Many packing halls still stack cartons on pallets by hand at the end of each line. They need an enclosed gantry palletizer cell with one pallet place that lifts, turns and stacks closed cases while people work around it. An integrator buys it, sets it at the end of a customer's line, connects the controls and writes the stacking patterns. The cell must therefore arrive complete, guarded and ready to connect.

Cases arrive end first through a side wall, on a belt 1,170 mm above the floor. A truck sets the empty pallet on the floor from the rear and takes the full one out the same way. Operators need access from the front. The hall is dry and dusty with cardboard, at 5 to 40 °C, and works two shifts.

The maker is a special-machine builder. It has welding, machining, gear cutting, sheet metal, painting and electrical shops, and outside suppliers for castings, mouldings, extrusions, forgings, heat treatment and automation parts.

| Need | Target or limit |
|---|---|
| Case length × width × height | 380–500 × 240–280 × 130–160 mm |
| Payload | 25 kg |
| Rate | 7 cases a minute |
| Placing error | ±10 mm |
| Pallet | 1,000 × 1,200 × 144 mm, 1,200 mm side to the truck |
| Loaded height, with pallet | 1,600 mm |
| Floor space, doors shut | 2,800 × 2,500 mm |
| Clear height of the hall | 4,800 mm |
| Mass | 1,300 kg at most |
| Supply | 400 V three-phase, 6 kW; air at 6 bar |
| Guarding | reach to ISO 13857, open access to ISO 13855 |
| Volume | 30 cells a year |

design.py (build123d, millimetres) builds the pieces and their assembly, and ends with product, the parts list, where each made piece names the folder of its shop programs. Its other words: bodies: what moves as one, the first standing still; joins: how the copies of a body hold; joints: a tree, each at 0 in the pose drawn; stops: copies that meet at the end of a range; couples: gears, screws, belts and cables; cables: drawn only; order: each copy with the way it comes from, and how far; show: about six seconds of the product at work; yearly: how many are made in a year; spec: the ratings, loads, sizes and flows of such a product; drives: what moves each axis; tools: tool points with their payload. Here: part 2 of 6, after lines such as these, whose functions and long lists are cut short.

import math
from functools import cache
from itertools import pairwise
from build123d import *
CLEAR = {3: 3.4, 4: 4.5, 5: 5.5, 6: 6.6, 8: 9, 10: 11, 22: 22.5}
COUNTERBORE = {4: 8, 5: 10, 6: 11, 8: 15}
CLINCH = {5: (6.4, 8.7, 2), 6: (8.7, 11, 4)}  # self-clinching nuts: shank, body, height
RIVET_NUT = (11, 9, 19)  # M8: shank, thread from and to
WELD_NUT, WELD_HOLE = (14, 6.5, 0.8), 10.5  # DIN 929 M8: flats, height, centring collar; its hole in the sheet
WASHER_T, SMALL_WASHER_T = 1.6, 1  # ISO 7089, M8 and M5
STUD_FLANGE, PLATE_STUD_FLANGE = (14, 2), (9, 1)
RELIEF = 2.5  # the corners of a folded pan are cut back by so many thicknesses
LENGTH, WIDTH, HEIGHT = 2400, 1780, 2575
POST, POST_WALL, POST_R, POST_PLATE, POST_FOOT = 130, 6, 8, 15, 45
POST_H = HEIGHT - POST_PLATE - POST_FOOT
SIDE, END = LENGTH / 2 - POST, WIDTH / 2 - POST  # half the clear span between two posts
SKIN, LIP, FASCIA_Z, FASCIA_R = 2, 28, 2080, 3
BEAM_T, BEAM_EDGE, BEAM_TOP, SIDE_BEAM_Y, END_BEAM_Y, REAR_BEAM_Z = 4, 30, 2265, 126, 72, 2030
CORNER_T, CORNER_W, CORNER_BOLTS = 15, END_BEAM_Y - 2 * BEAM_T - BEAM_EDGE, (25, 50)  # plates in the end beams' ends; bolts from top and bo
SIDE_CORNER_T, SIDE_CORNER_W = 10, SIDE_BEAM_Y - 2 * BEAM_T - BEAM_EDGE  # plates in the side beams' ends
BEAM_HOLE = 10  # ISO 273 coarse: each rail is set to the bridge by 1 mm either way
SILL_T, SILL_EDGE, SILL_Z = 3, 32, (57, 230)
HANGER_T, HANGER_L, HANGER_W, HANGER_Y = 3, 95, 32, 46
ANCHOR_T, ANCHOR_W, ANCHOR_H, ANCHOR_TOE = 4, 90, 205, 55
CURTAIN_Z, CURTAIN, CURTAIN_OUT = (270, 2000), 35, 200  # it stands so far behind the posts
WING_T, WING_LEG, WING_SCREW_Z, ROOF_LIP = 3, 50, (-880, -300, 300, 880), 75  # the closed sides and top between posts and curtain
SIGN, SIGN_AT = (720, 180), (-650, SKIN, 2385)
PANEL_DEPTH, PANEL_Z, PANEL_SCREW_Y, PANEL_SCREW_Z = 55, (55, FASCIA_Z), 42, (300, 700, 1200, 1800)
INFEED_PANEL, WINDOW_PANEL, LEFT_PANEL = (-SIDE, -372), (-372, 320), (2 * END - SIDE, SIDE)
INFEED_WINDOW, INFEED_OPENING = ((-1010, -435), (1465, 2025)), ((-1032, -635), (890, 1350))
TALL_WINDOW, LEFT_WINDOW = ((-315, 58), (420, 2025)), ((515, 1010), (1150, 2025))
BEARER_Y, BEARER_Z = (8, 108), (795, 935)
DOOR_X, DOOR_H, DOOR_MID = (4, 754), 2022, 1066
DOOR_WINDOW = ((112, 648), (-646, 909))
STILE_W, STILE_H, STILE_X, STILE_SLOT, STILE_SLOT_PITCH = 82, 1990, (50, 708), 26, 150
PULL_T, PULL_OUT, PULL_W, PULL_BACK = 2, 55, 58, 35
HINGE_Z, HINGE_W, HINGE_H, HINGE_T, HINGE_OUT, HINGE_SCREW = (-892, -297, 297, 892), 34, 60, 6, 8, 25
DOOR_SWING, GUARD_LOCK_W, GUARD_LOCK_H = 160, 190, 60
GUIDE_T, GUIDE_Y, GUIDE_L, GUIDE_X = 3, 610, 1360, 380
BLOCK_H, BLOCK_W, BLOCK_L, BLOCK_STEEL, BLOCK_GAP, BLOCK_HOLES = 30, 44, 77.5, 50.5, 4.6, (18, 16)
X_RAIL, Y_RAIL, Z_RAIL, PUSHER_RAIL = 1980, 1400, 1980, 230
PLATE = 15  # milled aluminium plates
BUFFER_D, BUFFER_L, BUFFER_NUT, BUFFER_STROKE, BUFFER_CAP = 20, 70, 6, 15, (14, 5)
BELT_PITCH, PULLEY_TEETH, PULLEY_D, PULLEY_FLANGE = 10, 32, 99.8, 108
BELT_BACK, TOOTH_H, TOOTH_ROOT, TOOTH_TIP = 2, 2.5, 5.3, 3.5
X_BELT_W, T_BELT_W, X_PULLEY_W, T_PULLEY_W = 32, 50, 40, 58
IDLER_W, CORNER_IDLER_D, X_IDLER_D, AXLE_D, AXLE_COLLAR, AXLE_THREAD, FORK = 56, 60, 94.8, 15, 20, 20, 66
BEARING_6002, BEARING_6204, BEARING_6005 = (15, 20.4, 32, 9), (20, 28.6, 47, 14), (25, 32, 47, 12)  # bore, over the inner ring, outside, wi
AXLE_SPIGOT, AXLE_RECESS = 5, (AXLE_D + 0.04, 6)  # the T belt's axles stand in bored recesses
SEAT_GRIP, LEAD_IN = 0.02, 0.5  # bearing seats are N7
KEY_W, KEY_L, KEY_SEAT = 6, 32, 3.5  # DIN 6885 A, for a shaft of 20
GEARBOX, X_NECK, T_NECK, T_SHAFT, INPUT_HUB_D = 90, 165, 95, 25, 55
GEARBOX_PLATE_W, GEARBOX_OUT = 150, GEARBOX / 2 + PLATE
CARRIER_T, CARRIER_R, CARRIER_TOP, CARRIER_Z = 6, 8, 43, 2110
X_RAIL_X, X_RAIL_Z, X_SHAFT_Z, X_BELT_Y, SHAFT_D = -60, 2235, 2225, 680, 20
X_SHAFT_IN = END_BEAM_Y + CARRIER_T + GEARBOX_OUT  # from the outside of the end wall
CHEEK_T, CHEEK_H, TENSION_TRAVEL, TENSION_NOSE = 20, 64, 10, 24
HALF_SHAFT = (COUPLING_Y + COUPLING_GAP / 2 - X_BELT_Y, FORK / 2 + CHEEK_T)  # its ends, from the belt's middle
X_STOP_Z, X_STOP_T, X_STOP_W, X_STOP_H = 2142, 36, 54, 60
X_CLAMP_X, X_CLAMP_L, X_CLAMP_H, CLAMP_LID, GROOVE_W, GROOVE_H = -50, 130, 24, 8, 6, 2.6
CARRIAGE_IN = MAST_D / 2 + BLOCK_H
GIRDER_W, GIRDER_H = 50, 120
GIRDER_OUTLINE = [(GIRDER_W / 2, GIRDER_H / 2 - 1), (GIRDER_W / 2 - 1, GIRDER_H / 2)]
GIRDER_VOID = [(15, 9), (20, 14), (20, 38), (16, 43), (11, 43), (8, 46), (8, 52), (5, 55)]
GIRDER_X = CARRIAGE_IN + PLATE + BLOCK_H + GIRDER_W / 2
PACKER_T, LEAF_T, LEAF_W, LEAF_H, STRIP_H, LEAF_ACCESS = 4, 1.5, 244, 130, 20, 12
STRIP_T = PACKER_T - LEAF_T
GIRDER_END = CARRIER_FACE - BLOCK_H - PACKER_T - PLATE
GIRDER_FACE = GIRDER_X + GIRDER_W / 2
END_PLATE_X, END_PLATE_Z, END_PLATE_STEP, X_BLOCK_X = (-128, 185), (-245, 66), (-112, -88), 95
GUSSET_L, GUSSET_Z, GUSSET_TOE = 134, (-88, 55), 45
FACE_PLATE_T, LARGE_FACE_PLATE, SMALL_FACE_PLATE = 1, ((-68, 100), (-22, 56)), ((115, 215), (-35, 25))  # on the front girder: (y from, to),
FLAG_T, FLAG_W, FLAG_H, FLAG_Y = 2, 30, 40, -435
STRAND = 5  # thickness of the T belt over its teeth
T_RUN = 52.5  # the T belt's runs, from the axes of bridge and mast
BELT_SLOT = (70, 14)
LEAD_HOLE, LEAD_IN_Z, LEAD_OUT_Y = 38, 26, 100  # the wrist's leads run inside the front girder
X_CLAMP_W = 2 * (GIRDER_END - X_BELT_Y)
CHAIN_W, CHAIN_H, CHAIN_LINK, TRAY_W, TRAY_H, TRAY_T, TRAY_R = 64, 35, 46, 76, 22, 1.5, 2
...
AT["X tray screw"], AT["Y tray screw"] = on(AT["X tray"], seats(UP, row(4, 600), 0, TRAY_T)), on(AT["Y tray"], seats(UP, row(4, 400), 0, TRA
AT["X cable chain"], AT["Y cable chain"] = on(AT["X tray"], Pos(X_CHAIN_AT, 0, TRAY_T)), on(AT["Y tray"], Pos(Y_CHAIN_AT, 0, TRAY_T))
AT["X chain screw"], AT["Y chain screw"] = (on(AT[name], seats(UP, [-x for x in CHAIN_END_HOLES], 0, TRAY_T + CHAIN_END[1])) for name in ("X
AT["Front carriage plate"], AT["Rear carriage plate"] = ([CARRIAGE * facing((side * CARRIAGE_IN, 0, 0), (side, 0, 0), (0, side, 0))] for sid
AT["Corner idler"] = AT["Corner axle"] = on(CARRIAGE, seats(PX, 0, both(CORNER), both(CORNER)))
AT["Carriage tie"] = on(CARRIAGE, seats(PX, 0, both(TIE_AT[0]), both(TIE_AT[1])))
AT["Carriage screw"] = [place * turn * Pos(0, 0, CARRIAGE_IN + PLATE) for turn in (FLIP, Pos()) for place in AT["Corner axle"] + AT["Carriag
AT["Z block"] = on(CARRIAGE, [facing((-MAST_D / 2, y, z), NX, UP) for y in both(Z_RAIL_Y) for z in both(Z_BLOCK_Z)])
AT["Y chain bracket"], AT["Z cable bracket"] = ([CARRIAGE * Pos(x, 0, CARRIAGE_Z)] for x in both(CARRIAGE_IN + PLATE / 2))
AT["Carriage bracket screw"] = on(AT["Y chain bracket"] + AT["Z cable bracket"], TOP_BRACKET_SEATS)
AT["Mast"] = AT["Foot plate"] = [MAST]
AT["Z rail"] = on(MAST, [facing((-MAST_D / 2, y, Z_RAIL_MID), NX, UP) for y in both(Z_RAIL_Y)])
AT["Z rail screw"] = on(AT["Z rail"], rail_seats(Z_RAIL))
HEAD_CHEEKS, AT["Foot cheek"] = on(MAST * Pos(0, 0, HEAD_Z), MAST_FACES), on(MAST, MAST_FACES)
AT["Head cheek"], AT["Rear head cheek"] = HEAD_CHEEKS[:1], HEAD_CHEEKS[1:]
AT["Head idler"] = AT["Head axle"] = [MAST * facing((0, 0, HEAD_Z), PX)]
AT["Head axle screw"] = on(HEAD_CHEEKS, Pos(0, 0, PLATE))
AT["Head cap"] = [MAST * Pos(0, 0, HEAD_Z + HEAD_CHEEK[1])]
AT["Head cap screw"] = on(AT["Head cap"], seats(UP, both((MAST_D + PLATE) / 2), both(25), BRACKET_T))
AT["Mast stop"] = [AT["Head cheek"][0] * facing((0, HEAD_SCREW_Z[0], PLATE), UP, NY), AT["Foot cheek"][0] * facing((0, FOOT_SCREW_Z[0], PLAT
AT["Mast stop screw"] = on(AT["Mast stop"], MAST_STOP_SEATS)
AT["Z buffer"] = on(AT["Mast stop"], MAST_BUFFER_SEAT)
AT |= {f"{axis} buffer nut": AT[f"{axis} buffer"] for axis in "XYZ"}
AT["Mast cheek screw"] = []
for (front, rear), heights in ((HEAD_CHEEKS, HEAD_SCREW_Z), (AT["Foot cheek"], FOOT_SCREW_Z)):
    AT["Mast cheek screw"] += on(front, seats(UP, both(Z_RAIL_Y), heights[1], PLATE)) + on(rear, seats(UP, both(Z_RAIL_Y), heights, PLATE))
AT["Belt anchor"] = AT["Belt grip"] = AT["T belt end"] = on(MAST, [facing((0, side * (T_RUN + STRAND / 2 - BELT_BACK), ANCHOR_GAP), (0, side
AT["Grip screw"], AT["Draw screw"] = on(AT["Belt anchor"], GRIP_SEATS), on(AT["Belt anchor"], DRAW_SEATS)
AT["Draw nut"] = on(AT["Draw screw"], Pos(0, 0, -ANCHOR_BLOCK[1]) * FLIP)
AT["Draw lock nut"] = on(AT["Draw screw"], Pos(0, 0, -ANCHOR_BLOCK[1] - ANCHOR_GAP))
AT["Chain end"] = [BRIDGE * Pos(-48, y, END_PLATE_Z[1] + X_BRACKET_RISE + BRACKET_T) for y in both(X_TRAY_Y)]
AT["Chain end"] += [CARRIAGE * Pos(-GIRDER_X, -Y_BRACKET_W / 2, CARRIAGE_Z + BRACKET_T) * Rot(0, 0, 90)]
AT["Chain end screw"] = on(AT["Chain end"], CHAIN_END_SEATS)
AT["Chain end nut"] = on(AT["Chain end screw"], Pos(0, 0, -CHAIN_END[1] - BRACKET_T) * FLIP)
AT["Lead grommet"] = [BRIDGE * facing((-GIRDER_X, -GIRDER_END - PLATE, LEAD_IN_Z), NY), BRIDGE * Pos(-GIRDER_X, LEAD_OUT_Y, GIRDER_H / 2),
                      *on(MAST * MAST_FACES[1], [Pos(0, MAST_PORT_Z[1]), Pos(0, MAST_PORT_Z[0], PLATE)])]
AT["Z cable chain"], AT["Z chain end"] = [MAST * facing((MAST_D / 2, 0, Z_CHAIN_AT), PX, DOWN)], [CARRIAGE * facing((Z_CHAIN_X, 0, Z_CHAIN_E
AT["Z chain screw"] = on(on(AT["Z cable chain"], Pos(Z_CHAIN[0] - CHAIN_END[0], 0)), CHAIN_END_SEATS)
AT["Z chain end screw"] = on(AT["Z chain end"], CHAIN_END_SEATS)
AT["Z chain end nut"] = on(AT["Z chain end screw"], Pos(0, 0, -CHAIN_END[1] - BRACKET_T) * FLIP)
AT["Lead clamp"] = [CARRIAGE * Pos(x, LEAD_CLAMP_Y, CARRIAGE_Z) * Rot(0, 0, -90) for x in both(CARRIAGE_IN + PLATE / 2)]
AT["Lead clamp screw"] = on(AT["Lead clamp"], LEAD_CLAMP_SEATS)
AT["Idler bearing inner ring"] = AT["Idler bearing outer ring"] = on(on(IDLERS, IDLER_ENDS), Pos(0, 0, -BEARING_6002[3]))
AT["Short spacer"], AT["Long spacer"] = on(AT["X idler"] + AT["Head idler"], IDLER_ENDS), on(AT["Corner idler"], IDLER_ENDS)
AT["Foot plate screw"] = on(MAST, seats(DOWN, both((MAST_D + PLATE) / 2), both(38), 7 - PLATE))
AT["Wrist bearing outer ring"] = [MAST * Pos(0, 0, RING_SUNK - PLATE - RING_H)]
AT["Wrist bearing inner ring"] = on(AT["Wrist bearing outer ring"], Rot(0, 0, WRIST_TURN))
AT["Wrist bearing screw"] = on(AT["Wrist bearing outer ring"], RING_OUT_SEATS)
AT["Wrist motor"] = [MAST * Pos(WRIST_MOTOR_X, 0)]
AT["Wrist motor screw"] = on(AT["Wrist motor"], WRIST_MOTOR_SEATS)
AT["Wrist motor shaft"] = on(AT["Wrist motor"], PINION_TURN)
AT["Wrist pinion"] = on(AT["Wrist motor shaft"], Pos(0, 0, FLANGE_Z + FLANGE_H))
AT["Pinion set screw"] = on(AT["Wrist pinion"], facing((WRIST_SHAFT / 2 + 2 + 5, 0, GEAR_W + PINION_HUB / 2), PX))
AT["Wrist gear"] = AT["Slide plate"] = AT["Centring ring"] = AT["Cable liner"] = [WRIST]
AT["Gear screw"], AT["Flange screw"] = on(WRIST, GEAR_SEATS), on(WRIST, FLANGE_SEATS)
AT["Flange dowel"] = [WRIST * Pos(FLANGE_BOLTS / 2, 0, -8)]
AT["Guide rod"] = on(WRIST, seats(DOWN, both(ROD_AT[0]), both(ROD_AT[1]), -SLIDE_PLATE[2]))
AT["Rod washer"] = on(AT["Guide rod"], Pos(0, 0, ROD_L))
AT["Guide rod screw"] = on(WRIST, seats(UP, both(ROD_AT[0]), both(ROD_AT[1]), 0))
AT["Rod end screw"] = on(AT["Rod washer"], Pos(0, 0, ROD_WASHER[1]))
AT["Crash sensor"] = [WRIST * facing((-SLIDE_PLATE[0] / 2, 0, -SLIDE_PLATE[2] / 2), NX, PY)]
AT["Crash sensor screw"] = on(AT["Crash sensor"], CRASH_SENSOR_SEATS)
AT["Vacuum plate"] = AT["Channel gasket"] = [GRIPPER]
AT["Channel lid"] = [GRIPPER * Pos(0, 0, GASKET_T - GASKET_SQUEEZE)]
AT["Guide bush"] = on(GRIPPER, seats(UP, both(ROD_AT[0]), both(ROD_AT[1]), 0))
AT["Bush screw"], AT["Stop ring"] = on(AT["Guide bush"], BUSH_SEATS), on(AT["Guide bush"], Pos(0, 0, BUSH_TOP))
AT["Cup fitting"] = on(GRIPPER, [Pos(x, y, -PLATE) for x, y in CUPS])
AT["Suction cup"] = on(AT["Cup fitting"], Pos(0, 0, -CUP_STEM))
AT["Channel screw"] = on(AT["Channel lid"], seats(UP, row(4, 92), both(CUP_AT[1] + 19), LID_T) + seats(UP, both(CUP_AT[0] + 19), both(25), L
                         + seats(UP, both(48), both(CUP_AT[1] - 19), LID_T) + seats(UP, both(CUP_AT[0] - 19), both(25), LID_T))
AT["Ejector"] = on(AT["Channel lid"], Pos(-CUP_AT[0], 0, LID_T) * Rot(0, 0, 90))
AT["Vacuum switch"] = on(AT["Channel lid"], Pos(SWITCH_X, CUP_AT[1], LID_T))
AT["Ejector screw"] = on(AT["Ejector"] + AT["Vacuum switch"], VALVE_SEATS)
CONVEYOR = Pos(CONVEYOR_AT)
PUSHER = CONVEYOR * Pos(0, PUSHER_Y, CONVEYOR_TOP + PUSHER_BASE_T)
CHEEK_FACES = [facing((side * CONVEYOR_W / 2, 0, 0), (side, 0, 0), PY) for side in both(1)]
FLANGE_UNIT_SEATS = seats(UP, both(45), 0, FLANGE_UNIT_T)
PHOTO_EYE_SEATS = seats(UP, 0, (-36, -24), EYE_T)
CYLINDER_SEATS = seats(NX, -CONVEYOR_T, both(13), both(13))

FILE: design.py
CYLINDER_PORTS = [facing((x, CYLINDER / 2, 0), PY, UP) for x in (PORT_IN, CYLINDER_L - PORT_IN)]
TAKE_UP_SEATS, JACK_SEAT = seats(UP, 0, (-11, -27), TAKE_UP / 2), facing((TAKE_UP / 2, 0, 0), PX)
SPINDLE_ENDS = [turn * Pos(0, 0, CONVEYOR_W / 2 - CONVEYOR_T) for turn in (Pos(), FLIP)]
CYLINDER_Z = BLOCK_H + PLATE / 2
AT["Front conveyor cheek"] = AT["Rear conveyor cheek"] = [CONVEYOR]
AT["Conveyor bolt"] = on(CONVEYOR, seats(UP, both(CONVEYOR_W / 2 - 28), both(825), CONVEYOR_FOOT + CONVEYOR_T))
AT |= {name: [CONVEYOR * Pos(0, sum(span) / 2)] for name, span in zip(("Infeed bed", "Pick bed", "Pusher bed"), BED_Y)}
AT["Bed screw"] = on([CONVEYOR * Pos(0, y) for start, stop in BED_Y for y in (start + 50, stop - 50)], CHEEK_FACES)
AT["Drum tube"] = AT["Drum shaft"] = [CONVEYOR * facing((0, y, 0), PX, UP) for y in DRUM_Y]
AT["Drum disc"] = on(AT["Drum tube"], [turn * Pos(0, 0, DRUM_L / 2 - DRUM_DISC - 4) for turn in (Pos(), FLIP)])
AT["Drum key"] = AT["Gearmotor hollow shaft"] = on(AT["Drum shaft"], Pos(0, 0, GEARMOTOR_X))
AT["Drum bearing housing"] = AT["Drum bearing inner ring"] = on([CONVEYOR * Pos(0, y) for y in DRUM_Y], CHEEK_FACES)
AT["Drum bearing nut"] = on(AT["Drum bearing housing"], FLANGE_UNIT_SEATS)
AT["Drum bearing bolt"] = on(AT["Drum bearing nut"], Pos(0, 0, -FLANGE_UNIT_T - CONVEYOR_T) * FLIP)
AT["Drum set screw"] = on(AT["Drum bearing inner ring"], facing((SHAFT_D / 2 + 5, 0, 29.5), PX))
AT["Tail roller"] = AT["Tail spindle"] = [CONVEYOR * facing((0, y, 0), PX) for y in TAIL_Y]
AT["Tail sleeve"] = on([CONVEYOR * Pos(0, y) for y in TAIL_Y], CHEEK_FACES)
AT["Tail screw"] = on(AT["Tail sleeve"], Pos(0, 0, TAIL_SLEEVE[1]))
AT["Take-up block"] = [CONVEYOR * facing((x, y + TAKE_UP_AT, 0), PX, PY) for y in TAIL_Y for x in both((CONVEYOR_W + TAKE_UP) / 2)]
AT["Take-up screw"] = [seat for place, turn in zip(AT["Take-up block"], 2 * (Rot(0, 180, 0), Pos())) for seat in on(place * turn, TAKE_UP_SEATS)]
AT["Jack nut"] = on(AT["Take-up block"], JACK_SEAT)
AT["Jack screw"] = on(AT["Take-up block"], facing((TAIL_SLEEVE[0] / 2 + JACK_L - TAKE_UP_AT, 0, 0), PX))
AT["Side guide"] = [CONVEYOR * facing((x, 0, 0), PX, PY) for x in both((CONVEYOR_W + BED_T) / 2)]
AT["Side guide screw"] = on(on([CONVEYOR * Pos(0, y, 15) for y in (-800, -565)], CHEEK_FACES), Pos(0, 0, BED_T))
AT["Infeed belt"], AT["Pick belt"] = ([CONVEYOR * facing((0, (a + b) / 2, 0), PX, PY)] for a, b in zip(DRUM_Y, TAIL_Y))
AT["Conveyor gearbox"] = AT["Conveyor motor"] = [CONVEYOR * Pos(GEARMOTOR_X, y) * turn for y, turn in zip(DRUM_Y, (Pos(), HALF_TURN))]
AT["Gearmotor standoff"] = on([CONVEYOR * Pos(0, y) for y in DRUM_Y], seats(NX, -CONVEYOR_W / 2, both(30), -70))
AT["Gearmotor screw"] = on(AT["Gearmotor standoff"], Pos(0, 0, STANDOFF_L + GEARMOTOR_W))
AT["Gearmotor nut"] = on(AT["Gearmotor standoff"], Pos(0, 0, -CONVEYOR_T) * FLIP)
AT["Sensor bracket"] = [CONVEYOR * Pos(-CONVEYOR_W / 2, 0)]
AT["Sensor bracket screw"] = on(AT["Sensor bracket"], seats(NX, -BED_T, (-270, -130), 15))
AT["Photo-eye"] = on(AT["Sensor bracket"], [facing((-EYE_OUT, y, EYE_Z), NX, DOWN) for y in EYE_Y]) + on(AT["Pallet stop"], facing((0, GUIDE_T, 125), PY, NX))
AT["Pusher base"] = [PUSHER]
AT["Pusher base screw"] = on(PUSHER, seats(UP, -125, both(22), 0) + seats(UP, (40, 125), 65, 0))
AT["Pusher rail"] = [PUSHER * Pos(PUSHER_BASE_X[0] + 2 + PUSHER_RAIL / 2, y) for y in both(60)]
AT["Pusher rail screw"] = on(AT["Pusher rail"], rail_seats(PUSHER_RAIL))
AT["Pusher block"] = [PUSHER * Pos(PUSHER_BLOCK_X, y) for y in both(60)]
AT["Pusher plate"] = [PUSHER * Pos(PUSHER_BLOCK_X, 0, BLOCK_H)]
AT["Pusher bar"] = on(AT["Pusher plate"], Pos(BAR_X, 0, PLATE + BAR[1] / 2))
AT["Pusher cover"] = on(AT["Pusher bar"], Pos(0, 0, BAR[1] / 2))
AT["Pusher bar screw"] = on(AT["Pusher cover"], seats(UP, both(12), (-70, 20), BED_T))
AT["Bar sleeve"] = on(AT["Pusher bar screw"], Pos(0, 0, -BED_T))
AT["Pusher cylinder"] = AT["Pusher rod"] = AT["Cylinder bracket"] = [PUSHER * Pos(CYLINDER_X, 0, CYLINDER_Z)]
AT["Cylinder screw"] = on(AT["Pusher cylinder"], CYLINDER_SEATS)
AT["Case stop"] = [PUSHER * Pos(60, -PUSHER_W / 2 - 14)]
AT["Pusher bracket screw"] = on(AT["Cylinder bracket"], seats(UP, 26, both(18), CONVEYOR_T - CYLINDER_Z)) + on(AT["Case stop"], seats(UP, both(70), 34, CONVEYOR_T))
AT["Photo-eye"] += on(AT["Case stop"], facing((0, CONVEYOR_T, 40), PY, DOWN))  # it sees a case at the stop
AT["Photo-eye screw"] = on(AT["Photo-eye"], PHOTO_EYE_SEATS)
AT["Cylinder switch"] = on(AT["Pusher cylinder"], [Pos(20 + x, 0, CYLINDER / 2) for x in (0, PUSHER_STROKE)])
AT["Cylinder throttle"] = on(AT["Pusher cylinder"], CYLINDER_PORTS)
for axis in ("Y", "Z", "Pusher"):
    AT[f"{axis} block screw"] = on(AT[f"{axis} block"], BLOCK_SEATS)

# Cabinet. What sits in its walls is drawn with z pointing out of the wall.
CABINET = Pos(CABINET_AT)
DOOR_FACE = CABINET * facing((0, -CABINET_FRONT, 0), NY, PX)
SIDE_FACE = CABINET * facing((-CABINET_W / 2, -165, 0), NX, NY)
BACK_FACE = CABINET * facing((0, 0, 0), PY, NX)
PLATE_FACE = CABINET * facing((0, -CABINET_T - BACKPLATE_RISE, 0), NY, PX)
FILTER_SEATS = seats(DOWN, both(110), both(80), -CABINET_T)
ISOLATOR_SEATS = seats(DOWN, both(65), both(100), -CABINET_T)
SCREEN_SEATS = seats(DOWN, both(199), both(100), -CABINET_T)
ENTRY_SEATS = seats(DOWN, both(ENTRY_HOLES * ENTRY_PITCH / 2 + 14), 0, -CABINET_T)
VALVE_BLOCK_SEATS = seats(DOWN, both(45), 0, -CABINET_T)
HANDLE_SEATS, AIR_UNIT_SEATS = seats(DOWN, both(59), 0, -SKIN), seats(DOWN, AIR_BRACKETS, both(45), -SKIN)
AIR_PORTS = [facing((AIR_MODULES[k], y, AIR_OUT), PY, PX) for k, y in ((0, 36), (1, 36), (3, 60))]
AT |= {name: [CABINET] for name in ("Cabinet shell", "Cabinet door", "Door seal", "Back plate", "Plinth")}
AT["Cabinet floor"], AT["Cabinet roof"] = [CABINET], [CABINET * Pos(0, 0, CABINET_H) * Rot(0, 180, 0)]
DOOR_FRAME = CABINET * Pos(0, CABINET_T - CABINET_FRONT + DOOR_TUBE / 2, CABINET_H / 2)
AT["Door frame upright"] = [DOOR_FRAME * Pos(x, 0) for x in both(CABINET_W / 2 - DOOR_TUBE_IN)]
AT["Door frame rail"] = [DOOR_FRAME * Pos(0, 0, z) * Rot(0, 90, 0) for z in both(CABINET_H / 2 - DOOR_TUBE_IN)]
AT["Plinth lid"] = [CABINET * Rot(0, 180, 0)]
AT["Cabinet washer"] = on(CABINET, seats(NY, both(CABINET_BOLT_X), -CABINET_T, (150, 580, 1000, 1430)))
AT["Cabinet bolt"], AT["Cabinet post bolt"] = (on(AT["Cabinet washer"][k:k + 4], Pos(0, 0, WASHER_T)) for k in (0, 4))
AT["Cabinet nut"] = on(AT["Cabinet bolt"], Pos(0, 0, -WASHER_T - CABINET_T - SKIN) * FLIP)
AT["Back plate stud"] = on(CABINET, seats(NY, both(CABINET_BOLT_X), -CABINET_T, (290, 790, 1270)))
AT["Back plate washer"] = on(AT["Back plate stud"], Pos(0, 0, BACKPLATE_T))
AT["Back plate nut"] = on(AT["Back plate washer"], Pos(0, 0, WASHER_T))
AT["Plinth bolt"] = on(CABINET, seats(UP, both(400), (-250, -70), CABINET_T))
AT["Plinth nut"] = on(AT["Plinth bolt"], Pos(0, 0, -CABINET_T - SKIN) * FLIP)
AT["Mains gland"] = [CABINET * facing((300, -90, -SKIN), DOWN)]
AT["Plinth handle"] = [CABINET * facing((x, -CABINET_D, -230), NY, PX) for x in both(261)]
AT["Handle screw"] = on(AT["Plinth handle"], HANDLE_SEATS)
AT["Air unit"] = [SIDE_FACE * Pos(0, -185)]
AT["Air unit switch"], AT["Air unit knob"], AT["Air unit solenoid"] = (on(AT["Air unit"], port) for port in AIR_PORTS)
AT["Air unit screw"] = on(AT["Air unit"], AIR_UNIT_SEATS)
AT["Plinth grommet"] = on(AT["Air unit"], Pos(AIR_MODULES[3], 30))
AT["Filter fan"], AT["Outlet filter"] = [SIDE_FACE * Pos(0, 142)], [SIDE_FACE * Pos(0, 1408)]
AT["Isolator"] = AT["Isolator plate"] = AT["Isolator knob"] = [SIDE_FACE * Pos(0, 1028)]
AT["Cable grommet plate"] = [BACK_FACE * Pos(-ENTRY_X, z) for z in ENTRY_Z]
AT["Valve terminal"] = [BACK_FACE * Pos(-100, 200)]
AT["Filter screw"] = on(AT["Filter fan"] + AT["Outlet filter"], FILTER_SEATS)
AT["Wall screw"] = on(AT["Isolator"], ISOLATOR_SEATS) + on(AT["Cable grommet plate"], ENTRY_SEATS) + on(AT["Valve terminal"], VALVE_BLOCK_SEATS)
AT["Touch panel"] = AT["Touch panel glass"] = [DOOR_FACE * Pos(0, 1162)]
AT["Touch panel screw"] = on(AT["Touch panel"], SCREEN_SEATS)
AT["Push button"] = [DOOR_FACE * Pos(258, z) for z in (1268, 1208)]
AT |= {name: [place] for name, place in zip(("Start lens", "Stop lens"), AT["Push button"])}
AT["Emergency stop body"] = AT["Emergency stop head"] = [DOOR_FACE * Pos(250, 1075)]
AT["Latch housing"] = AT["Latch cam"] = on(DOOR_FACE, [Pos(CABINET_W / 2 - LATCH_IN, CABINET_H / 2 + z) * Rot(0, 0, -90) for z in row(3, 660)]
                                           + [Pos(0, CABINET_H - LATCH_IN), Pos(0, LATCH_IN) * HALF_TURN])
AT["Panel nut"] = on(AT["Push button"] + AT["Emergency stop body"] + AT["Latch housing"], Pos(0, 0, -CABINET_T) * FLIP)
AT["Gland nut"] = on(AT["Mains gland"], Pos(0, 0, -SKIN - CABINET_T) * FLIP)
AT["Latch spindle"] = AT["Latch housing"]
AT["Latch screw"] = on(AT["Latch housing"], Pos(0, 0, CAM_Z - 3) * FLIP)
AT["Cabinet hinge pin"] = AT["Cabinet hinge eye"] = [CABINET * Pos(-CABINET_W / 2 - 7, -CABINET_D - CABINET_GAP / 2, CABINET_H / 2 + z) for z in row(3, 680)]
# Earth points on back plate, frame, shell and door
AT["Earth stud"] = on(CABINET, [facing((CABINET_W / 2 - CABINET_T, -80, 150), NX, NY), facing((-390, CABINET_T - CABINET_FRONT, 300), PY, NX)])
AT["Earth lock washer"] = [PLATE_FACE * Pos(200, 170), facing((SIDE + 30, -END, 400), PY, NX), *on(AT["Earth stud"], Pos(0, 0, STUD_FLANGE[1]))]
AT["Earth lug"] = on(AT["Earth lock washer"], Pos(0, 0, 1))
AT["Earth screw"], AT["Earth nut"] = on(AT["Earth lug"][:2], Pos(0, 0, 1)), on(AT["Earth lug"][2:], Pos(0, 0, 1))
AT["Switchgear screw"] = []
for name, ((_, height, _), xs, z) in SWITCHGEAR.items():
    AT[name] = [PLATE_FACE * Pos(x, z) for x in xs]
    AT["Switchgear screw"] += on(AT[name], seats(UP, 0, both(height / 2 + 10), SWITCHGEAR_TAB))

# Screws into sheet and tube hold in captive nuts
HOST = {}  # the piece that each of them sits in


def captive(nut, screws, grip, *hosts):
    """A nut at grip below each screw's head; the hosts share them evenly."""
    for k, seat in enumerate(screws):
        AT.setdefault(nut, []).append(seat * Pos(0, 0, -grip) * FLIP)
        HOST[f"{nut}-{len(AT[nut])}"] = hosts[k * len(hosts) // len(screws)]


for name, grip in (("Beam bolt", SIDE_CORNER_T + BEAM_T), ("Corner bolt", CORNER_T + BEAM_T), ("Sill bolt", SILL_T), ("Anchor washer", ANCHOR_T), ("Bearer post bolt", BEAM_T + SKIN),
                   ("Cabinet post bolt", WASHER_T + CABINET_T)):
    captive("Rivet nut", AT[name], grip, *(POST_NAMES[2 * (seat.position.X > 0) + (seat.position.Y > 0)] + "-1" for seat in AT[name]))
captive("Weld nut", on(SIDES, RAIL_CARRIER_SEATS), CARRIER_T + BEAM_T, "Right beam-1", "Left beam-1")
captive("Weld nut", on(REAR, DRIVE_CARRIER_SEATS), CARRIER_T + BEAM_T, "Rear beam-1")
captive("Weld nut", AT["X gearbox plate screw"], PLATE + CARRIER_T + BEAM_T, "Rear beam-1")
captive("Weld nut", AT["Conveyor bolt"], CONVEYOR_T + BEAM_T, *2 * ["Right bearer-1", "Left bearer-1"])
captive("Weld nut", AT["X stop screw"], X_STOP_H + CARRIER_T + BEAM_T, "Right beam-1", "Left beam-1")
captive("Large clinch nut", AT["Panel screw"][8::2], SKIN + SILL_T, "Right sill-1", "Right sill-1", "Left sill-1")
captive("Large clinch nut", AT["Panel screw"][9::2], SKIN + BEAM_T, "Right beam-1", "Right beam-1", "Left beam-1")
captive("Large clinch nut", AT["Guide screw"], GUIDE_T + SILL_T, "Right sill-1", "Left sill-1")
captive("Large clinch nut", AT["Pallet stop screw"], 2 * GUIDE_T, "Pallet guide-1", "Pallet guide-2")
captive("Large clinch nut", AT["Guard lock screw"], GUARD_LOCK_H + BEAM_T, "Front beam-1", "Left beam-1")
captive("Large clinch nut", AT["Hinge post screw"][-2 * len(HINGE_Z):], HINGE_T + SKIN, "Left panel-1")
captive("Large clinch nut", AT["Bed screw"], CONVEYOR_T + BED_T, "Infeed bed-1", "Pick bed-1", "Pusher bed-1")
captive("Large clinch nut", AT["Pusher base screw"], PUSHER_BASE_T + BED_T, "Pusher bed-1")
captive("Large clinch nut", AT["Earth lock washer"][:1], BACKPLATE_T, "Back plate-1")
captive("Large clinch nut", AT["Curtain screw"], 4 + WING_T, "Right curtain wing-1", "Left curtain wing-1")
captive("Large clinch nut", AT["Roof screw"], SKIN + WING_T, "Left curtain wing-1", "Right curtain wing-1")

captive("Small clinch nut", AT["X tray screw"], TRAY_T + BEAM_T, "Right beam-1", "Left beam-1")
captive("Small clinch nut", AT["X chain screw"], CHAIN_END[1] + TRAY_T + BEAM_T, "Right beam-1", "Left beam-1")
captive("Small clinch nut", AT["Sensor bracket screw"], 2 * BED_T + CONVEYOR_T, "Pick bed-1")
captive("Small clinch nut", AT["Side guide screw"], 2 * BED_T + CONVEYOR_T, "Infeed bed-1")
captive("Small clinch nut", AT["Switchgear screw"], SWITCHGEAR_TAB + BACKPLATE_T, "Back plate-1")


# ---------------------------------------------------------------- features

CUT = Mode.SUBTRACT
STANDING = (Align.CENTER, Align.CENTER, Align.MIN)


def block(xs, ys, zs, mode=Mode.ADD):
    """A box between the given coordinates."""
    with Locations((min(xs), min(ys), min(zs))):
        Box(*(abs(b - a) for a, b in (xs, ys, zs)), align=Align.MIN, mode=mode)


def disc(d, z0, z1, spots=Pos(), mode=Mode.ADD):
    """A cylinder from z0 to z1 along the z of each spot."""
    with Locations(on(spots, Pos(0, 0, min(z0, z1)))):
        Cylinder(d / 2, abs(z1 - z0), align=STANDING, mode=mode)


def slab(xs, ys, zs, r, plane=Plane.XY, mode=Mode.ADD):
    """A rectangle with round corners on the plane, extruded from zs[0] to zs[1]."""
    with BuildSketch(plane.offset(zs[0])) as outline:
        with Locations((sum(xs) / 2, sum(ys) / 2)):
            RectangleRounded(xs[1] - xs[0], ys[1] - ys[0], r)
    extrude(outline.sketch, zs[1] - zs[0], mode=mode)


def holes(spots, d, depth, start=0):
    """Holes that run from start to depth below each seat. Threads are drawn at their major diameter."""
    disc(d, -depth, -start, spots, CUT)


def lead_ins(spots, d):
    """Chamfers the mouths of holes of that diameter."""
    with Locations(on(spots, Pos(0, 0, -LEAD_IN))):
        Cone(d / 2, d / 2 + LEAD_IN, LEAD_IN, align=STANDING, mode=CUT)


def counterbores(spots, size, depth):
    holes(spots, CLEAR[size], depth)
    disc(COUNTERBORE[size], 0, 30, spots, CUT)


def folded(points, t, plane, span, r=None):
    """A strip bent along the points, with its metal to their left, extruded over span. The inside radius is t unless given."""
    corners, r = [Vector(p) for p in points], r or t
    normals = [Vector(a.Y - b.Y, b.X - a.X).normalized() for a, b in pairwise(corners)]
    with BuildSketch(plane.offset(span[0])) as strip:
        with BuildLine():
            for depth in (0, t):
                last = corners[0] + normals[0] * depth
                for corner, (a, b) in zip(corners[1:], pairwise(normals)):
                    to_centre = r + t if a.cross(b).Z > 0 else -r
                    centre = corner + (a + b) / (1 + a.dot(b)) * to_centre
                    bend = [centre + way.normalized() * (depth - to_centre) for way in (a, a + b, b)]
                    Line(last, bend[0])
                    ThreePointArc(*bend)
                    last = bend[2]
                Line(last, corners[-1] + normals[-1] * depth)
            for end in (0, -1):
                Line(corners[end], corners[end] + normals[end] * t)
        make_face()
    extrude(strip.sketch, span[1] - span[0], dir=plane.z_dir)


def channel(across, web, edge, t, plane, span, r=None):
    """A U between the two coordinates across, with the outside of its web at web and its legs out to edge."""
    points = [(across[0], edge), (across[0], web), (across[1], web), (across[1], edge)]
    folded(points if edge > web else points[::-1], t, plane, span, r)


def pan(xs, zs, web, edge, t, place=Pos(), r=None):
    """A sheet in the plane y = web with four flanges out to y = edge, relieved at the corners."""
    relief = (r or t) + (RELIEF - 1) * t
    channel(xs, web, edge, t, Plane(place), (zs[0] + relief, zs[1] - relief), r)
    channel(zs, web, edge, t, Plane(place * facing((0, 0, 0), NX, UP)), (relief - xs[1], -relief - xs[0]), r)


def window(opening, r=4):
    """Cuts an opening through a wall's skin."""
    slab(*opening, (-SKIN, 0), r, Plane.XZ, CUT)


def turned(*profile):
    """A solid of revolution about z from (diameter, z) points."""
    with BuildSketch(Plane.XZ) as half:
        Polygon(*((d / 2, z) for d, z in profile), align=None)
    revolve(half.sketch, Axis.Z)


def hexagon(across_flats, z0, z1, mode=Mode.ADD):
    with BuildSketch(Plane.XY.offset(z0)) as outline:
        RegularPolygon(across_flats / 2, 6, major_radius=False)
    extrude(outline.sketch, z1 - z0, mode=mode)


def mirrored(part, about):
    with BuildPart() as other:
        mirror(part, about)
    return other.part


def quartered(points):
    """A closed outline, symmetric about both axes, from its points in the first quadrant."""
    upper = [*points, *((-x, y) for x, y in points[::-1])]
    return [*upper, *((x, -y) for x, y in upper[::-1])]


# ---------------------------------------------------------------- frame

def post_shape(name):
    """Square tube, tapped for M6 and drilled for M8 rivet nuts."""
    with BuildPart() as post:
        with BuildSketch():
            RectangleRounded(POST, POST, POST_R)
            RectangleRounded(POST - 2 * POST_WALL, POST - 2 * POST_WALL, POST_R - POST_WALL, mode=CUT)
        extrude(amount=POST_H)
        holes(seen_from(AT[name][0], "Rivet nut"), RIVET_NUT[0], 0, -POST_WALL)
        holes(seen_from(AT[name][0], "Fascia screw", "Hanger screw", "Panel screw", "Hinge post screw", "Wing screw", "Earth screw"), 6, 14)
    return post.part


def make_front_right_post():
    return post_shape("Front right post")


def make_front_left_post():
    return post_shape("Front left post")


def make_rear_right_post():
    return post_shape("Rear right post")


def make_rear_left_post():
    return post_shape("Rear left post")


def make_post_plate():
    """Closes each end of a post: its thread takes the foot below, and a lifting eye or the beacon above."""
    with BuildPart() as plate:
        with BuildSketch():
            RectangleRounded(POST, POST, POST_R)
            with PolarLocations(POST / 2, 4):  # notches vent the tube
                RectangleRounded(16, 30, 4, mode=CUT)
            Circle(16 / 2, mode=CUT)
        extrude(amount=POST_PLATE)
    return plate.part


def make_floor_anchor():
    with BuildPart() as anchor:
        folded([(0, ANCHOR_H), (0, 0), (ANCHOR_TOE, 0)], ANCHOR_T, Plane.YZ, both(ANCHOR_W / 2))
        with BuildSketch(Plane.XZ):  # slots take up the levelling
            with Locations([(seat.position.X, seat.position.Z) for seat in ANCHOR_SEATS]):
                SlotOverall(40, CLEAR[8], rotation=90)
        extrude(amount=-ANCHOR_T, mode=CUT)
        holes(seats(UP, both(26), ANCHOR_TOE - 20, ANCHOR_T), 13, ANCHOR_T)
    return anchor.part


def side_beam_shape(name):
    place = AT[name][0]
    with BuildPart() as beam:
        pan(both(SIDE), (FASCIA_Z, BEAM_TOP), SIDE_BEAM_Y, BEAM_EDGE, BEAM_T)
        holes(seen_from(place, "Beam bolt"), BEAM_HOLE, SIDE_CORNER_T + BEAM_T)
        holes(seen_from(place, "Weld nut"), WELD_HOLE, BEAM_T)
        holes(seen_from(place, "Panel screw", "Guard lock screw"), CLINCH[6][0], GUARD_LOCK_H + BEAM_T)
        holes(seen_from(place, "X tray screw", "X chain screw"), CLINCH[5][0], 12)
        holes(seen_from(place, "X rail screw"), CLEAR[8], 60)  # room for the screws' tips
        if name == "Right beam":  # the cables rise through both flanges
            slab(RISER_X, (0, 62), (FASCIA_Z, BEAM_TOP), 8, mode=CUT)
    return beam.part


def make_right_beam():
    return side_beam_shape("Right beam")


def make_left_beam():
    return side_beam_shape("Left beam")


def end_beam_shape(name, bottom):
    place = AT[name][0]
    with BuildPart() as beam:
        pan(both(END), (bottom, BEAM_TOP), END_BEAM_Y, BEAM_EDGE, BEAM_T)
        holes(seen_from(place, "Corner bolt", "Bearing block screw", "Tension cheek screw"), CLEAR[8], 26)
        holes(seen_from(place, "Weld nut"), WELD_HOLE, BEAM_T)
        holes(seen_from(place, "Tension screw"), CLEAR[6], BEAM_T)
        holes(seen_from(place, "Guard lock screw"), CLINCH[6][0], GUARD_LOCK_H + BEAM_T)
    return beam.part


def make_front_beam():
    return end_beam_shape("Front beam", FASCIA_Z)


def make_rear_beam():
    return end_beam_shape("Rear beam", REAR_BEAM_Z)


def corner_plate_shape(name, bottom):
    """Welded to web and flanges in each end of an end beam, it takes the moment of the Y drive into the post"""
    with BuildPart() as plate:
        block(both((BEAM_TOP - bottom) / 2 - BEAM_T), both(CORNER_W / 2), (0, CORNER_T))
        holes(seen_from(AT[name][0], "Corner bolt"), CLEAR[8], CORNER_T)
    return plate.part


def make_front_corner_plate():
    return corner_plate_shape("Front corner plate", FASCIA_Z)


def make_rear_corner_plate():
    return corner_plate_shape("Rear corner plate", REAR_BEAM_Z)


def make_side_corner_plate():
    """Welded to web and flanges in each end of a side beam, it takes the moment of the X drive into the post"""
    with BuildPart() as plate:
        block(both((BEAM_TOP - FASCIA_Z) / 2 - BEAM_T), both(SIDE_CORNER_W / 2), (0, SIDE_CORNER_T))
        holes(seen_from(AT["Side corner plate"][0], "Beam bolt"), BEAM_HOLE, SIDE_CORNER_T)
    return plate.part


def sill_shape(name):
    with BuildPart() as sill:
        pan(both(SIDE), SILL_Z, POST, SILL_EDGE, SILL_T)
        holes(seen_from(AT[name][0], "Sill bolt"), CLEAR[8], SILL_T)
        holes(seen_from(AT[name][0], "Panel screw", "Guide screw"), CLINCH[6][0], 8)
    return sill.part


def make_right_sill():
    return sill_shape("Right sill")


def make_left_sill():
    return sill_shape("Left sill")


def fascia_shape(name, half):
    with BuildPart() as fascia:
        pan(both(half), (FASCIA_Z, HEIGHT), 0, LIP, SKIN, r=FASCIA_R)
        holes(seen_from(AT[name][0], "Fascia screw"), CLEAR[6], SKIN)
    return fascia.part


def make_side_fascia():
    return fascia_shape("Side fascia", SIDE)

def make_end_fascia():
    return fascia_shape("End fascia", END)


def make_fascia_hanger():
    """A corner bracket under the fascia's top flange."""
    with BuildPart() as hanger:
        folded([(20, 0), (0, 0), (0, -56)], HANGER_T, Plane.XZ, both(HANGER_W / 2), r=4)
        with BuildSketch() as wing:
            Polygon((14, -23), (HANGER_L, -19), (HANGER_L, 19), (14, 23), align=None)
            fillet(wing.vertices(), 5)
        extrude(amount=-HANGER_T)
        holes(HANGER_SEATS, CLEAR[6], HANGER_T)
    return hanger.part


def make_sign_plate():
    """The blue plate inside the left fascia."""
    with BuildPart() as plate:
        with BuildSketch():
            RectangleRounded(*SIGN, 3)
        extrude(amount=SKIN)
    return plate.part


def make_pallet_guide():
    with BuildPart() as guide:
        folded([(0, -165), (0, GUIDE_T), (GUIDE_Y - END - 50, GUIDE_T)], GUIDE_T, Plane.YZ, both(GUIDE_L / 2))
        holes(GUIDE_SEATS, CLEAR[6], GUIDE_T)
        for place in AT["Pallet guide"]:  # one piece serves both sides
            holes(seen_from(place, "Pallet stop screw"), CLINCH[6][0], 8)
    return guide.part


def make_pallet_stop():
    with BuildPart() as stop:
        pan(both(GUIDE_Y), (65, 155), 0, 50, GUIDE_T)
        holes(PALLET_STOP_SEATS, CLEAR[6], GUIDE_T)
        holes(seen_from(AT["Pallet stop"][0], "Photo-eye screw"), 3, EYE_T + 6)
        holes(seen_from(AT["Pallet stop"][0], "Photo-eye"), 14, GUIDE_T)
    return stop.part


def panel_shape(name, span, *openings):
    place = AT[name][0]
    with BuildPart() as panel:
        pan(span, PANEL_Z, 0, PANEL_DEPTH, SKIN)
        block(span, (BEAM_EDGE, PANEL_DEPTH), (PANEL_Z[0] + 2 * SKIN, SILL_Z[1] + 5), CUT)  # the side flanges clear the sill
        for opening in openings:
            window(opening)
        holes(seen_from(place, "Panel screw", "Seam screw"), CLEAR[6], 10)
        holes(seen_from(place, "Hinge post screw"), CLINCH[6][0], HINGE_T + SKIN)
        holes(seen_from(place, "Bearer bolt", "Bearer post bolt", "Cabinet bolt"), CLEAR[8], 10)
    return panel.part


def make_infeed_panel():
    return panel_shape("Infeed panel", INFEED_PANEL, INFEED_WINDOW, INFEED_OPENING)


def make_window_panel():
    return panel_shape("Window panel", WINDOW_PANEL, TALL_WINDOW)


def make_left_panel():
    return panel_shape("Left panel", LEFT_PANEL, LEFT_WINDOW)


def bearer_shape(name, span):
    """Carries one end of the conveyor."""
    with BuildPart() as bearer:
        pan(span, BEARER_Z, *BEARER_Y, BEAM_T)
        holes(seen_from(AT[name][0], "Bearer bolt", "Bearer post bolt"), CLEAR[8], BEAM_T)
        holes(seen_from(AT[name][0], "Weld nut"), WELD_HOLE, BEAM_T)
    return bearer.part


def make_right_bearer():
    return bearer_shape("Right bearer", RIGHT_BEARER)


def make_left_bearer():
    return bearer_shape("Left bearer", LEFT_BEARER)


def make_left_door_skin():
    with BuildPart() as skin:
        pan(DOOR_X, both(DOOR_H / 2), 0, LIP, SKIN)
        window(DOOR_WINDOW)
        holes(on([Pos(0, 0, z) for z in HINGE_Z], HINGE_DOOR_SEATS), CLEAR[6], SKIN)
    return skin.part


def make_right_door_skin():
    return mirrored(make_left_door_skin(), Plane.YZ)


def make_door_stile():
    """A slotted channel welded behind each edge of a leaf."""
    with BuildPart() as stile:
        channel(both(STILE_W / 2), LIP - SKIN, 0, SKIN, Plane.XY, both(STILE_H / 2))
        with BuildSketch(Plane.XZ):
            for k, z in enumerate(row(12, STILE_SLOT_PITCH)):
                with Locations((0, z)):
                    RectangleRounded(STILE_SLOT, STILE_SLOT * (3 if k in (1, 4, 7, 10) else 1), 2)
        extrude(amount=-LIP, mode=CUT)
        holes(seen_from(AT["Door stile"][0], "Hinge door screw"), 12.5, 0, -LIP)  # the hinge screws go in here
        holes(on(Pos(-STILE_X[1], -SKIN), PULL_SEATS + on(ARMATURE_SPOTS, ARMATURE_SEATS)), CLINCH[5][0], 8)
    return stile.part


def make_door_pull():
    edge = DOOR_X[1] + 2 * PULL_T
    with BuildPart() as pull:
        folded([(edge - PULL_W, -PULL_OUT), (edge, -PULL_OUT), (edge, LIP + PULL_T), (edge - PULL_BACK, LIP + PULL_T)], PULL_T, Plane.XY, both(DOOR_H / 2))
        fillet(pull.edges().filter_by(Axis.Y).group_by(Axis.X)[0], 12)
        holes(PULL_SEATS, 5.8, PULL_T)  # ISO 273 coarse
    return pull.part


def curtain_wing_shape(name):
    """Closes one side between a rear post and the light curtain, which it carries."""
    place = AT[name][0]
    with BuildPart() as wing:
        channel((0, CURTAIN_OUT + CURTAIN / 2), 0, -WING_LEG, WING_T, Plane.XY, both(FASCIA_Z - sum(CURTAIN_Z) / 2))
        holes(seen_from(place, "Wing screw"), CLEAR[6], WING_T)
        holes(seen_from(place, "Curtain screw", "Roof screw"), CLINCH[6][0], 4 + WING_T)
        holes(seen_from(place, "Reset button"), CLEAR[22], WING_T)
        holes(seen_from(place, "Wing grommet"), LEAD_HOLE, WING_T)
    return wing.part


def make_right_curtain_wing():
    return curtain_wing_shape("Right curtain wing")


def make_left_curtain_wing():
    return curtain_wing_shape("Left curtain wing")


def make_curtain_roof():
    """Closes the top between the rear fascia and the light curtain."""
    with BuildPart() as roof:
        pan(both(END), (SKIN, CURTAIN_OUT + CURTAIN / 2), 0, ROOF_LIP, SKIN)
        holes(ROOF_SEATS, CLEAR[6], SKIN)
    return roof.part


# ---------------------------------------------------------------- X axis

def carrier_shape(name, web, half):
    """An angle hooked over a beam: it carries an X rail, or the X drive."""
    place = AT[name][0]
    with BuildPart() as carrier:
        folded([(web - CARRIER_TOP, BEAM_TOP), (web, BEAM_TOP), (web, CARRIER_Z)], CARRIER_T, Plane.YZ, both(half - 5), CARRIER_R)
        holes(seen_from(place, "Carrier screw", "Bearing block screw"), CLEAR[8], 12)
        for side in AT[name]:  # one piece serves both sides
            holes(seen_from(side, "X stop screw"), CLEAR[8], X_STOP_H + CARRIER_T)
        if name == "Rail carrier":
            holes(on(facing((0, web + CARRIER_T, X_RAIL_Z), PY, PX), rail_seats(X_RAIL - 2 * X_RAIL_X)), 5, 16)
        holes(seen_from(place, "X gearbox plate screw"), CLEAR[8], 22)
    return carrier.part


def make_rail_carrier():
    return carrier_shape("Rail carrier", SIDE_BEAM_Y, SIDE)


def make_drive_carrier():
    return carrier_shape("Drive carrier", END_BEAM_Y, END)


def stop_block(thick, width, height, screws, size, buffer):
    with BuildPart() as stop:
        slab(both(width / 2), (0, height), both(thick / 2), 2, Plane.YZ)
        holes(screws, CLEAR[size], height)
        holes(buffer, BUFFER_D, thick)
    return stop.part


def make_x_stop():
    return stop_block(X_STOP_T, X_STOP_W, X_STOP_H, X_STOP_SEATS, 8, X_BUFFER_SEAT)


def make_gearbox_plate():
    with BuildPart() as plate:
        slab(both(GEARBOX_PLATE_W / 2), both(GEARBOX / 2), (GEARBOX / 2, GEARBOX_OUT), 6, Plane.XZ)
        counterbores(GEARBOX_SEATS, 8, PLATE)
        holes(GEARBOX_PLATE_SEATS, CLEAR[8], PLATE)
    return plate.part


def keyed_shaft(span, key_at):
    """Cut from shafting that is bought ground to h6."""
    with BuildPart() as shaft:
        disc(SHAFT_D, *span)
        chamfer(shaft.edges().filter_by(GeomType.CIRCLE), 1)
        with BuildSketch(Plane.YZ.offset(SHAFT_D / 2 - KEY_SEAT)):
            with Locations((0, key_at)):
                SlotOverall(KEY_L, KEY_W, rotation=90)
        extrude(amount=KEY_SEAT, mode=CUT)
    return shaft.part


def make_half_shaft():
    return keyed_shaft(HALF_SHAFT, 0)


def make_bearing_block():
    """One on each side of an X pulley; the shoulder takes the bearing's outer ring."""
    _, _, outside, width = BEARING_6204
    with BuildPart() as housing:
        with BuildSketch() as outline:
            with Locations((-GEARBOX_OUT, 0)):
                Rectangle(GEARBOX_OUT + CHEEK_H / 2, CHEEK_H, align=(Align.MIN, Align.CENTER))
            fillet(outline.vertices().group_by(Axis.X)[-1], 28)
        extrude(amount=CHEEK_T)
        disc(outside - SEAT_GRIP, 0, width, mode=CUT)
        lead_ins(FLIP, outside - SEAT_GRIP)
        disc(outside - 6, 0, CHEEK_T, mode=CUT)
        holes(BEARING_BLOCK_SEATS, 8, 30)
    return housing.part


def make_tension_cheek():
    """The idler's axle slides in the slot, drawn back by a screw through the beam"""
    with BuildPart() as cheek:
        slab((END_BEAM_Y - X_SHAFT_IN, TENSION_NOSE), both(CHEEK_H / 2 - 2), (0, CHEEK_T), 3)
        with BuildSketch():
            SlotCenterToCenter(TENSION_TRAVEL, AXLE_D + 0.2)
        extrude(amount=CHEEK_T, mode=CUT)
        holes(BEARING_BLOCK_SEATS, 8, 25)
        holes(TENSION_SEAT, CLEAR[6], 70)
    return cheek.part


def idler(tread, belt_width=0):
    """A roller with a bearing seat at each end; it has rims where a belt width is given."""
    seat, deep = BEARING_6002[2] - SEAT_GRIP, BEARING_6002[3]
    half, gap, rim = IDLER_W / 2, belt_width / 2 + 1, tread + 8
    outside = [(rim - 1, half), (rim, half - 0.5), (rim, gap), (tread, gap)] if belt_width else [(tread - 1, half), (tread, half - 0.5)]
    side = [(seat - 4, half - deep), (seat, half - deep), (seat, half - 0.5), (seat + 1, half), *outside]
    with BuildPart() as roller:
        turned(*side, *((d, -z) for d, z in side[::-1]))
    return roller.part


def make_x_idler():
    return idler(X_IDLER_D, X_BELT_W)


def make_corner_idler():
    return idler(CORNER_IDLER_D)


def make_head_idler():
    return idler(2 * T_RUN - STRAND, T_BELT_W)


def axle(length, tapped):
    """The collar lies between the bearings' inner rings."""
    with BuildPart() as pin:
        disc(AXLE_D, *both(length / 2))
        chamfer(pin.edges().filter_by(GeomType.CIRCLE), 0.5)
        disc(AXLE_COLLAR, *both(IDLER_W / 2 - BEARING_6002[3]))
        if tapped:
            holes([turn * Pos(0, 0, length / 2) for turn in (Pos(), FLIP)], 8, AXLE_THREAD)
        else:
            holes(on(FORK_SIDES, TENSION_SEAT), 6, 100)
    return pin.part


def make_x_idler_axle():
    return axle(FORK + 2 * CHEEK_T, False)


def make_corner_axle():
    return axle(2 * (CARRIAGE_IN + AXLE_SPIGOT), True)


def make_head_axle():
    return axle(FORK + 2 * AXLE_SPIGOT, True)


def sleeve(bore, outside, length):
    with BuildPart() as ring:
        with BuildSketch():
            Circle(outside / 2)
            Circle(bore / 2, mode=CUT)
        extrude(amount=length)
    return ring.part


def make_short_spacer():
    return sleeve(AXLE_D + 0.25, AXLE_COLLAR, (FORK - IDLER_W) / 2)


def make_long_spacer():
    return sleeve(AXLE_D + 0.25, AXLE_COLLAR, CARRIAGE_IN - IDLER_W / 2)


def make_pulley_spacer():
    return sleeve(SHAFT_D + 0.25, 26, (FORK - X_PULLEY_W) / 2)


def make_x_belt_clamp():
    """Its grooves take the teeth of both ends of an X belt."""
    with BuildPart() as clamp:
        block(both(X_CLAMP_L / 2), both(X_CLAMP_W / 2), (0, X_CLAMP_H))
        with BuildSketch():
            with GridLocations(BELT_PITCH, 1, X_CLAMP_L // BELT_PITCH, 1):
                SlotCenterToCenter(X_BELT_W - 2, GROOVE_W, rotation=90)
        extrude(amount=GROOVE_H, mode=CUT)
        holes(X_CLAMP_SEATS, 6, 24)
        holes(X_LID_SEATS, 5, 40)
    return clamp.part


def make_x_clamp_lid():
    with BuildPart() as lid:
        slab(both(X_CLAMP_L / 2), both(X_CLAMP_W / 2 - 0.5), (-BELT_BACK - CLAMP_LID, -BELT_BACK), 3)
        holes(X_LID_SEATS, CLEAR[5], CLAMP_LID)
    return lid.part


def tray_shape(axis, length):
    with BuildPart() as tray:
        channel(both(TRAY_W / 2), 0, TRAY_H, TRAY_T, Plane.YZ, both(length / 2), TRAY_R)
        with BuildSketch():  # slots for cable ties
            with Locations([(x, 0) for x in row(2 * (length // 200), 100)]):
                SlotOverall(44, 7, rotation=90)
        extrude(amount=TRAY_T, mode=CUT)
        if axis == "X":
            slab(RISER_X, both(24), (0, TRAY_T), 6, mode=CUT)
        else:
            holes(Pos(LEAD_OUT_Y, 0, TRAY_T), LEAD_HOLE + 10, TRAY_T)
        holes(seen_from(AT[f"{axis} tray"][0], f"{axis} tray screw", f"{axis} chain screw"), CLEAR[5], 8)
    return tray.part


def make_x_tray():
    return tray_shape("X", X_TRAY_L)


def make_y_tray():
    return tray_shape("Y", Y_TRAY_L)


# ---------------------------------------------------------------- bridge, carriage and mast

def extrusion(outline, void, plane, span):
    with BuildSketch(plane.offset(span[0])) as section:
        Polygon(*quartered(outline), align=None)
        Polygon(*quartered(void), align=None, mode=CUT)
    extrude(section.sketch, span[1] - span[0])


def girder_shape(name):
    """A hollow extrusion, thick behind the rail and in the corners that take the end screws."""
    with BuildPart() as girder:
        extrusion(GIRDER_OUTLINE, GIRDER_VOID, Plane.XZ, both(GIRDER_END))
        holes(GIRDER_SEATS, 8, 30)
        holes(seen_from(AT[name][0], "Y rail screw", "Y tray screw", "Y chain screw", "Gusset screw", "Flag screw"), 5, 20)
        if name == "Front girder":
            holes(Pos(0, LEAD_OUT_Y, GIRDER_H / 2), LEAD_HOLE, 20)
    return girder.part


def make_front_girder():
    return girder_shape("Front girder")


def make_rear_girder():
    return girder_shape("Rear girder")


def end_plate_shape(on_leaf):
    """Drawn as the left one. Its front edge steps back over the X idler and the buffer"""
    place, (front, rear), (low, high) = AT["Left end plate"][0], END_PLATE_X, END_PLATE_Z
    with BuildPart() as plate:
        with BuildSketch(Plane.XZ) as outline:
            Polygon((front, low), (rear, low), (rear, high), (-GIRDER_FACE, high), (-GIRDER_FACE, END_PLATE_STEP[1]), (front, END_PLATE_STEP[0]), align=None)
            fillet(outline.vertices().filter_by_position(Axis.Y, *END_PLATE_STEP), 12)
            fillet(outline.vertices().group_by(Axis.Y)[0] + outline.vertices().group_by(Axis.Y)[-1], 4)
            with Locations([(0, z) for z in both(T_RUN)]):  # both runs of the T belt pass through
                SlotOverall(*BELT_SLOT, mode=CUT)
        extrude(amount=-PLATE)
        counterbores(seen_from(place, "Girder screw"), 8, PLATE)
        holes(seats(PY, -GIRDER_X, PLATE, LEAD_IN_Z), LEAD_HOLE, PLATE)
        holes(seen_from(place, "Leaf screw"), LEAF_ACCESS if on_leaf else CLEAR[5], 0, -2 * PLATE)
        counterbores(seen_from(place, "X clamp screw"), 6, PLATE)
        holes(seen_from(place, "Gearbox plate screw"), 8, 2 * PLATE)
        holes(seen_from(place, "Outboard block screw"), CLEAR[8], PLATE)
        holes(seen_from(place, "Y buffer"), BUFFER_D, PLATE)
        holes(seen_from(place, "X bracket screw"), 6, 16)
        holes(seen_from(place, "Gusset screw"), 5, 16)
        if on_leaf:
            holes(seen_from(place, "Strip screw"), 6, 2 * PLATE)
    return plate.part


def make_left_end_plate():
    return end_plate_shape(on_leaf=True)


def make_right_end_plate():
    return mirrored(end_plate_shape(on_leaf=False), Plane.XZ)


def make_rail_packer():
    """It fills the room in which the bridge is set in between its blocks"""
    with BuildPart() as packer:
        slab(both(LEAF_W / 2), both(BLOCK_W / 2 + 3), (0, PACKER_T), 3)
        holes(seen_from(AT["Rail packer"][0], "X block screw"), CLEAR[5], 2 * PLATE)
    return packer.part


def make_bridge_leaf():
    """Screwed to the left blocks at its top, it carries the end plate by its lower edge"""
    with BuildPart() as leaf:
        slab(both(LEAF_W / 2), (0, LEAF_H), (0, LEAF_T), 3)
        holes(seen_from(AT["Bridge leaf"][0], "Leaf screw"), CLEAR[5], PACKER_T)
        holes(STRIP_SEATS, CLEAR[6], STRIP_T)
    return leaf.part


def make_leaf_strip():
    with BuildPart() as strip:
        slab(both(LEAF_W / 2), (0, STRIP_H), (0, STRIP_T), 3)
        holes(STRIP_SEATS, CLEAR[6], STRIP_T)
    return strip.part


def make_bridge_gusset():
    """Ties each end of the front girder's face to the edge of its end plate."""
    low, high = GUSSET_Z
    with BuildPart() as gusset:
        with BuildSketch() as outline:
            Polygon((0, low), (GUSSET_TOE, low), (GUSSET_L, -GUSSET_TOE), (GUSSET_L, high), (0, high), align=None)
            fillet(outline.vertices(), 4)
            with Locations(GUSSET_HOLES):
                Circle(CLEAR[5] / 2, mode=CUT)
            with Locations((GUSSET_L / 2, -20)):
                Circle(15, mode=CUT)
        extrude(amount=BRACKET_T / 2, both=True)
    return gusset.part


def face_plate(spans):
    with BuildPart() as plate:
        slab(*spans, (0, FACE_PLATE_T), 3)
    return plate.part


def make_large_face_plate():
    return face_plate(LARGE_FACE_PLATE)


def make_small_face_plate():
    return face_plate(SMALL_FACE_PLATE)


def make_girder_flag():
    """The mark at which the carriage is zeroed."""
    with BuildPart() as flag:
        folded([(-16, FLAG_H), (-16, 0), (10, 0)], FLAG_T, Plane.XZ, both(FLAG_W / 2))
        holes(FLAG_SEATS, CLEAR[5], FLAG_T)
    return flag.part


def make_x_chain_bracket():
    """Carries the moving end of an X chain, and covers the pulley below it."""
    with BuildPart() as bracket:
        folded([(-14, 0), (20, 0), (80, X_BRACKET_RISE), (155, X_BRACKET_RISE)], BRACKET_T, Plane.YZ, both(X_BRACKET_W / 2))
        holes(X_BRACKET_SEATS, CLEAR[6], BRACKET_T)
        holes(seats(UP, both(20), (104, 146), X_BRACKET_RISE + BRACKET_T), 7, BRACKET_T)
        for place in AT["X chain bracket"]:  # one piece serves both sides
            holes(seen_from(place, "Chain end screw"), CLEAR[5], 8)
    return bracket.part
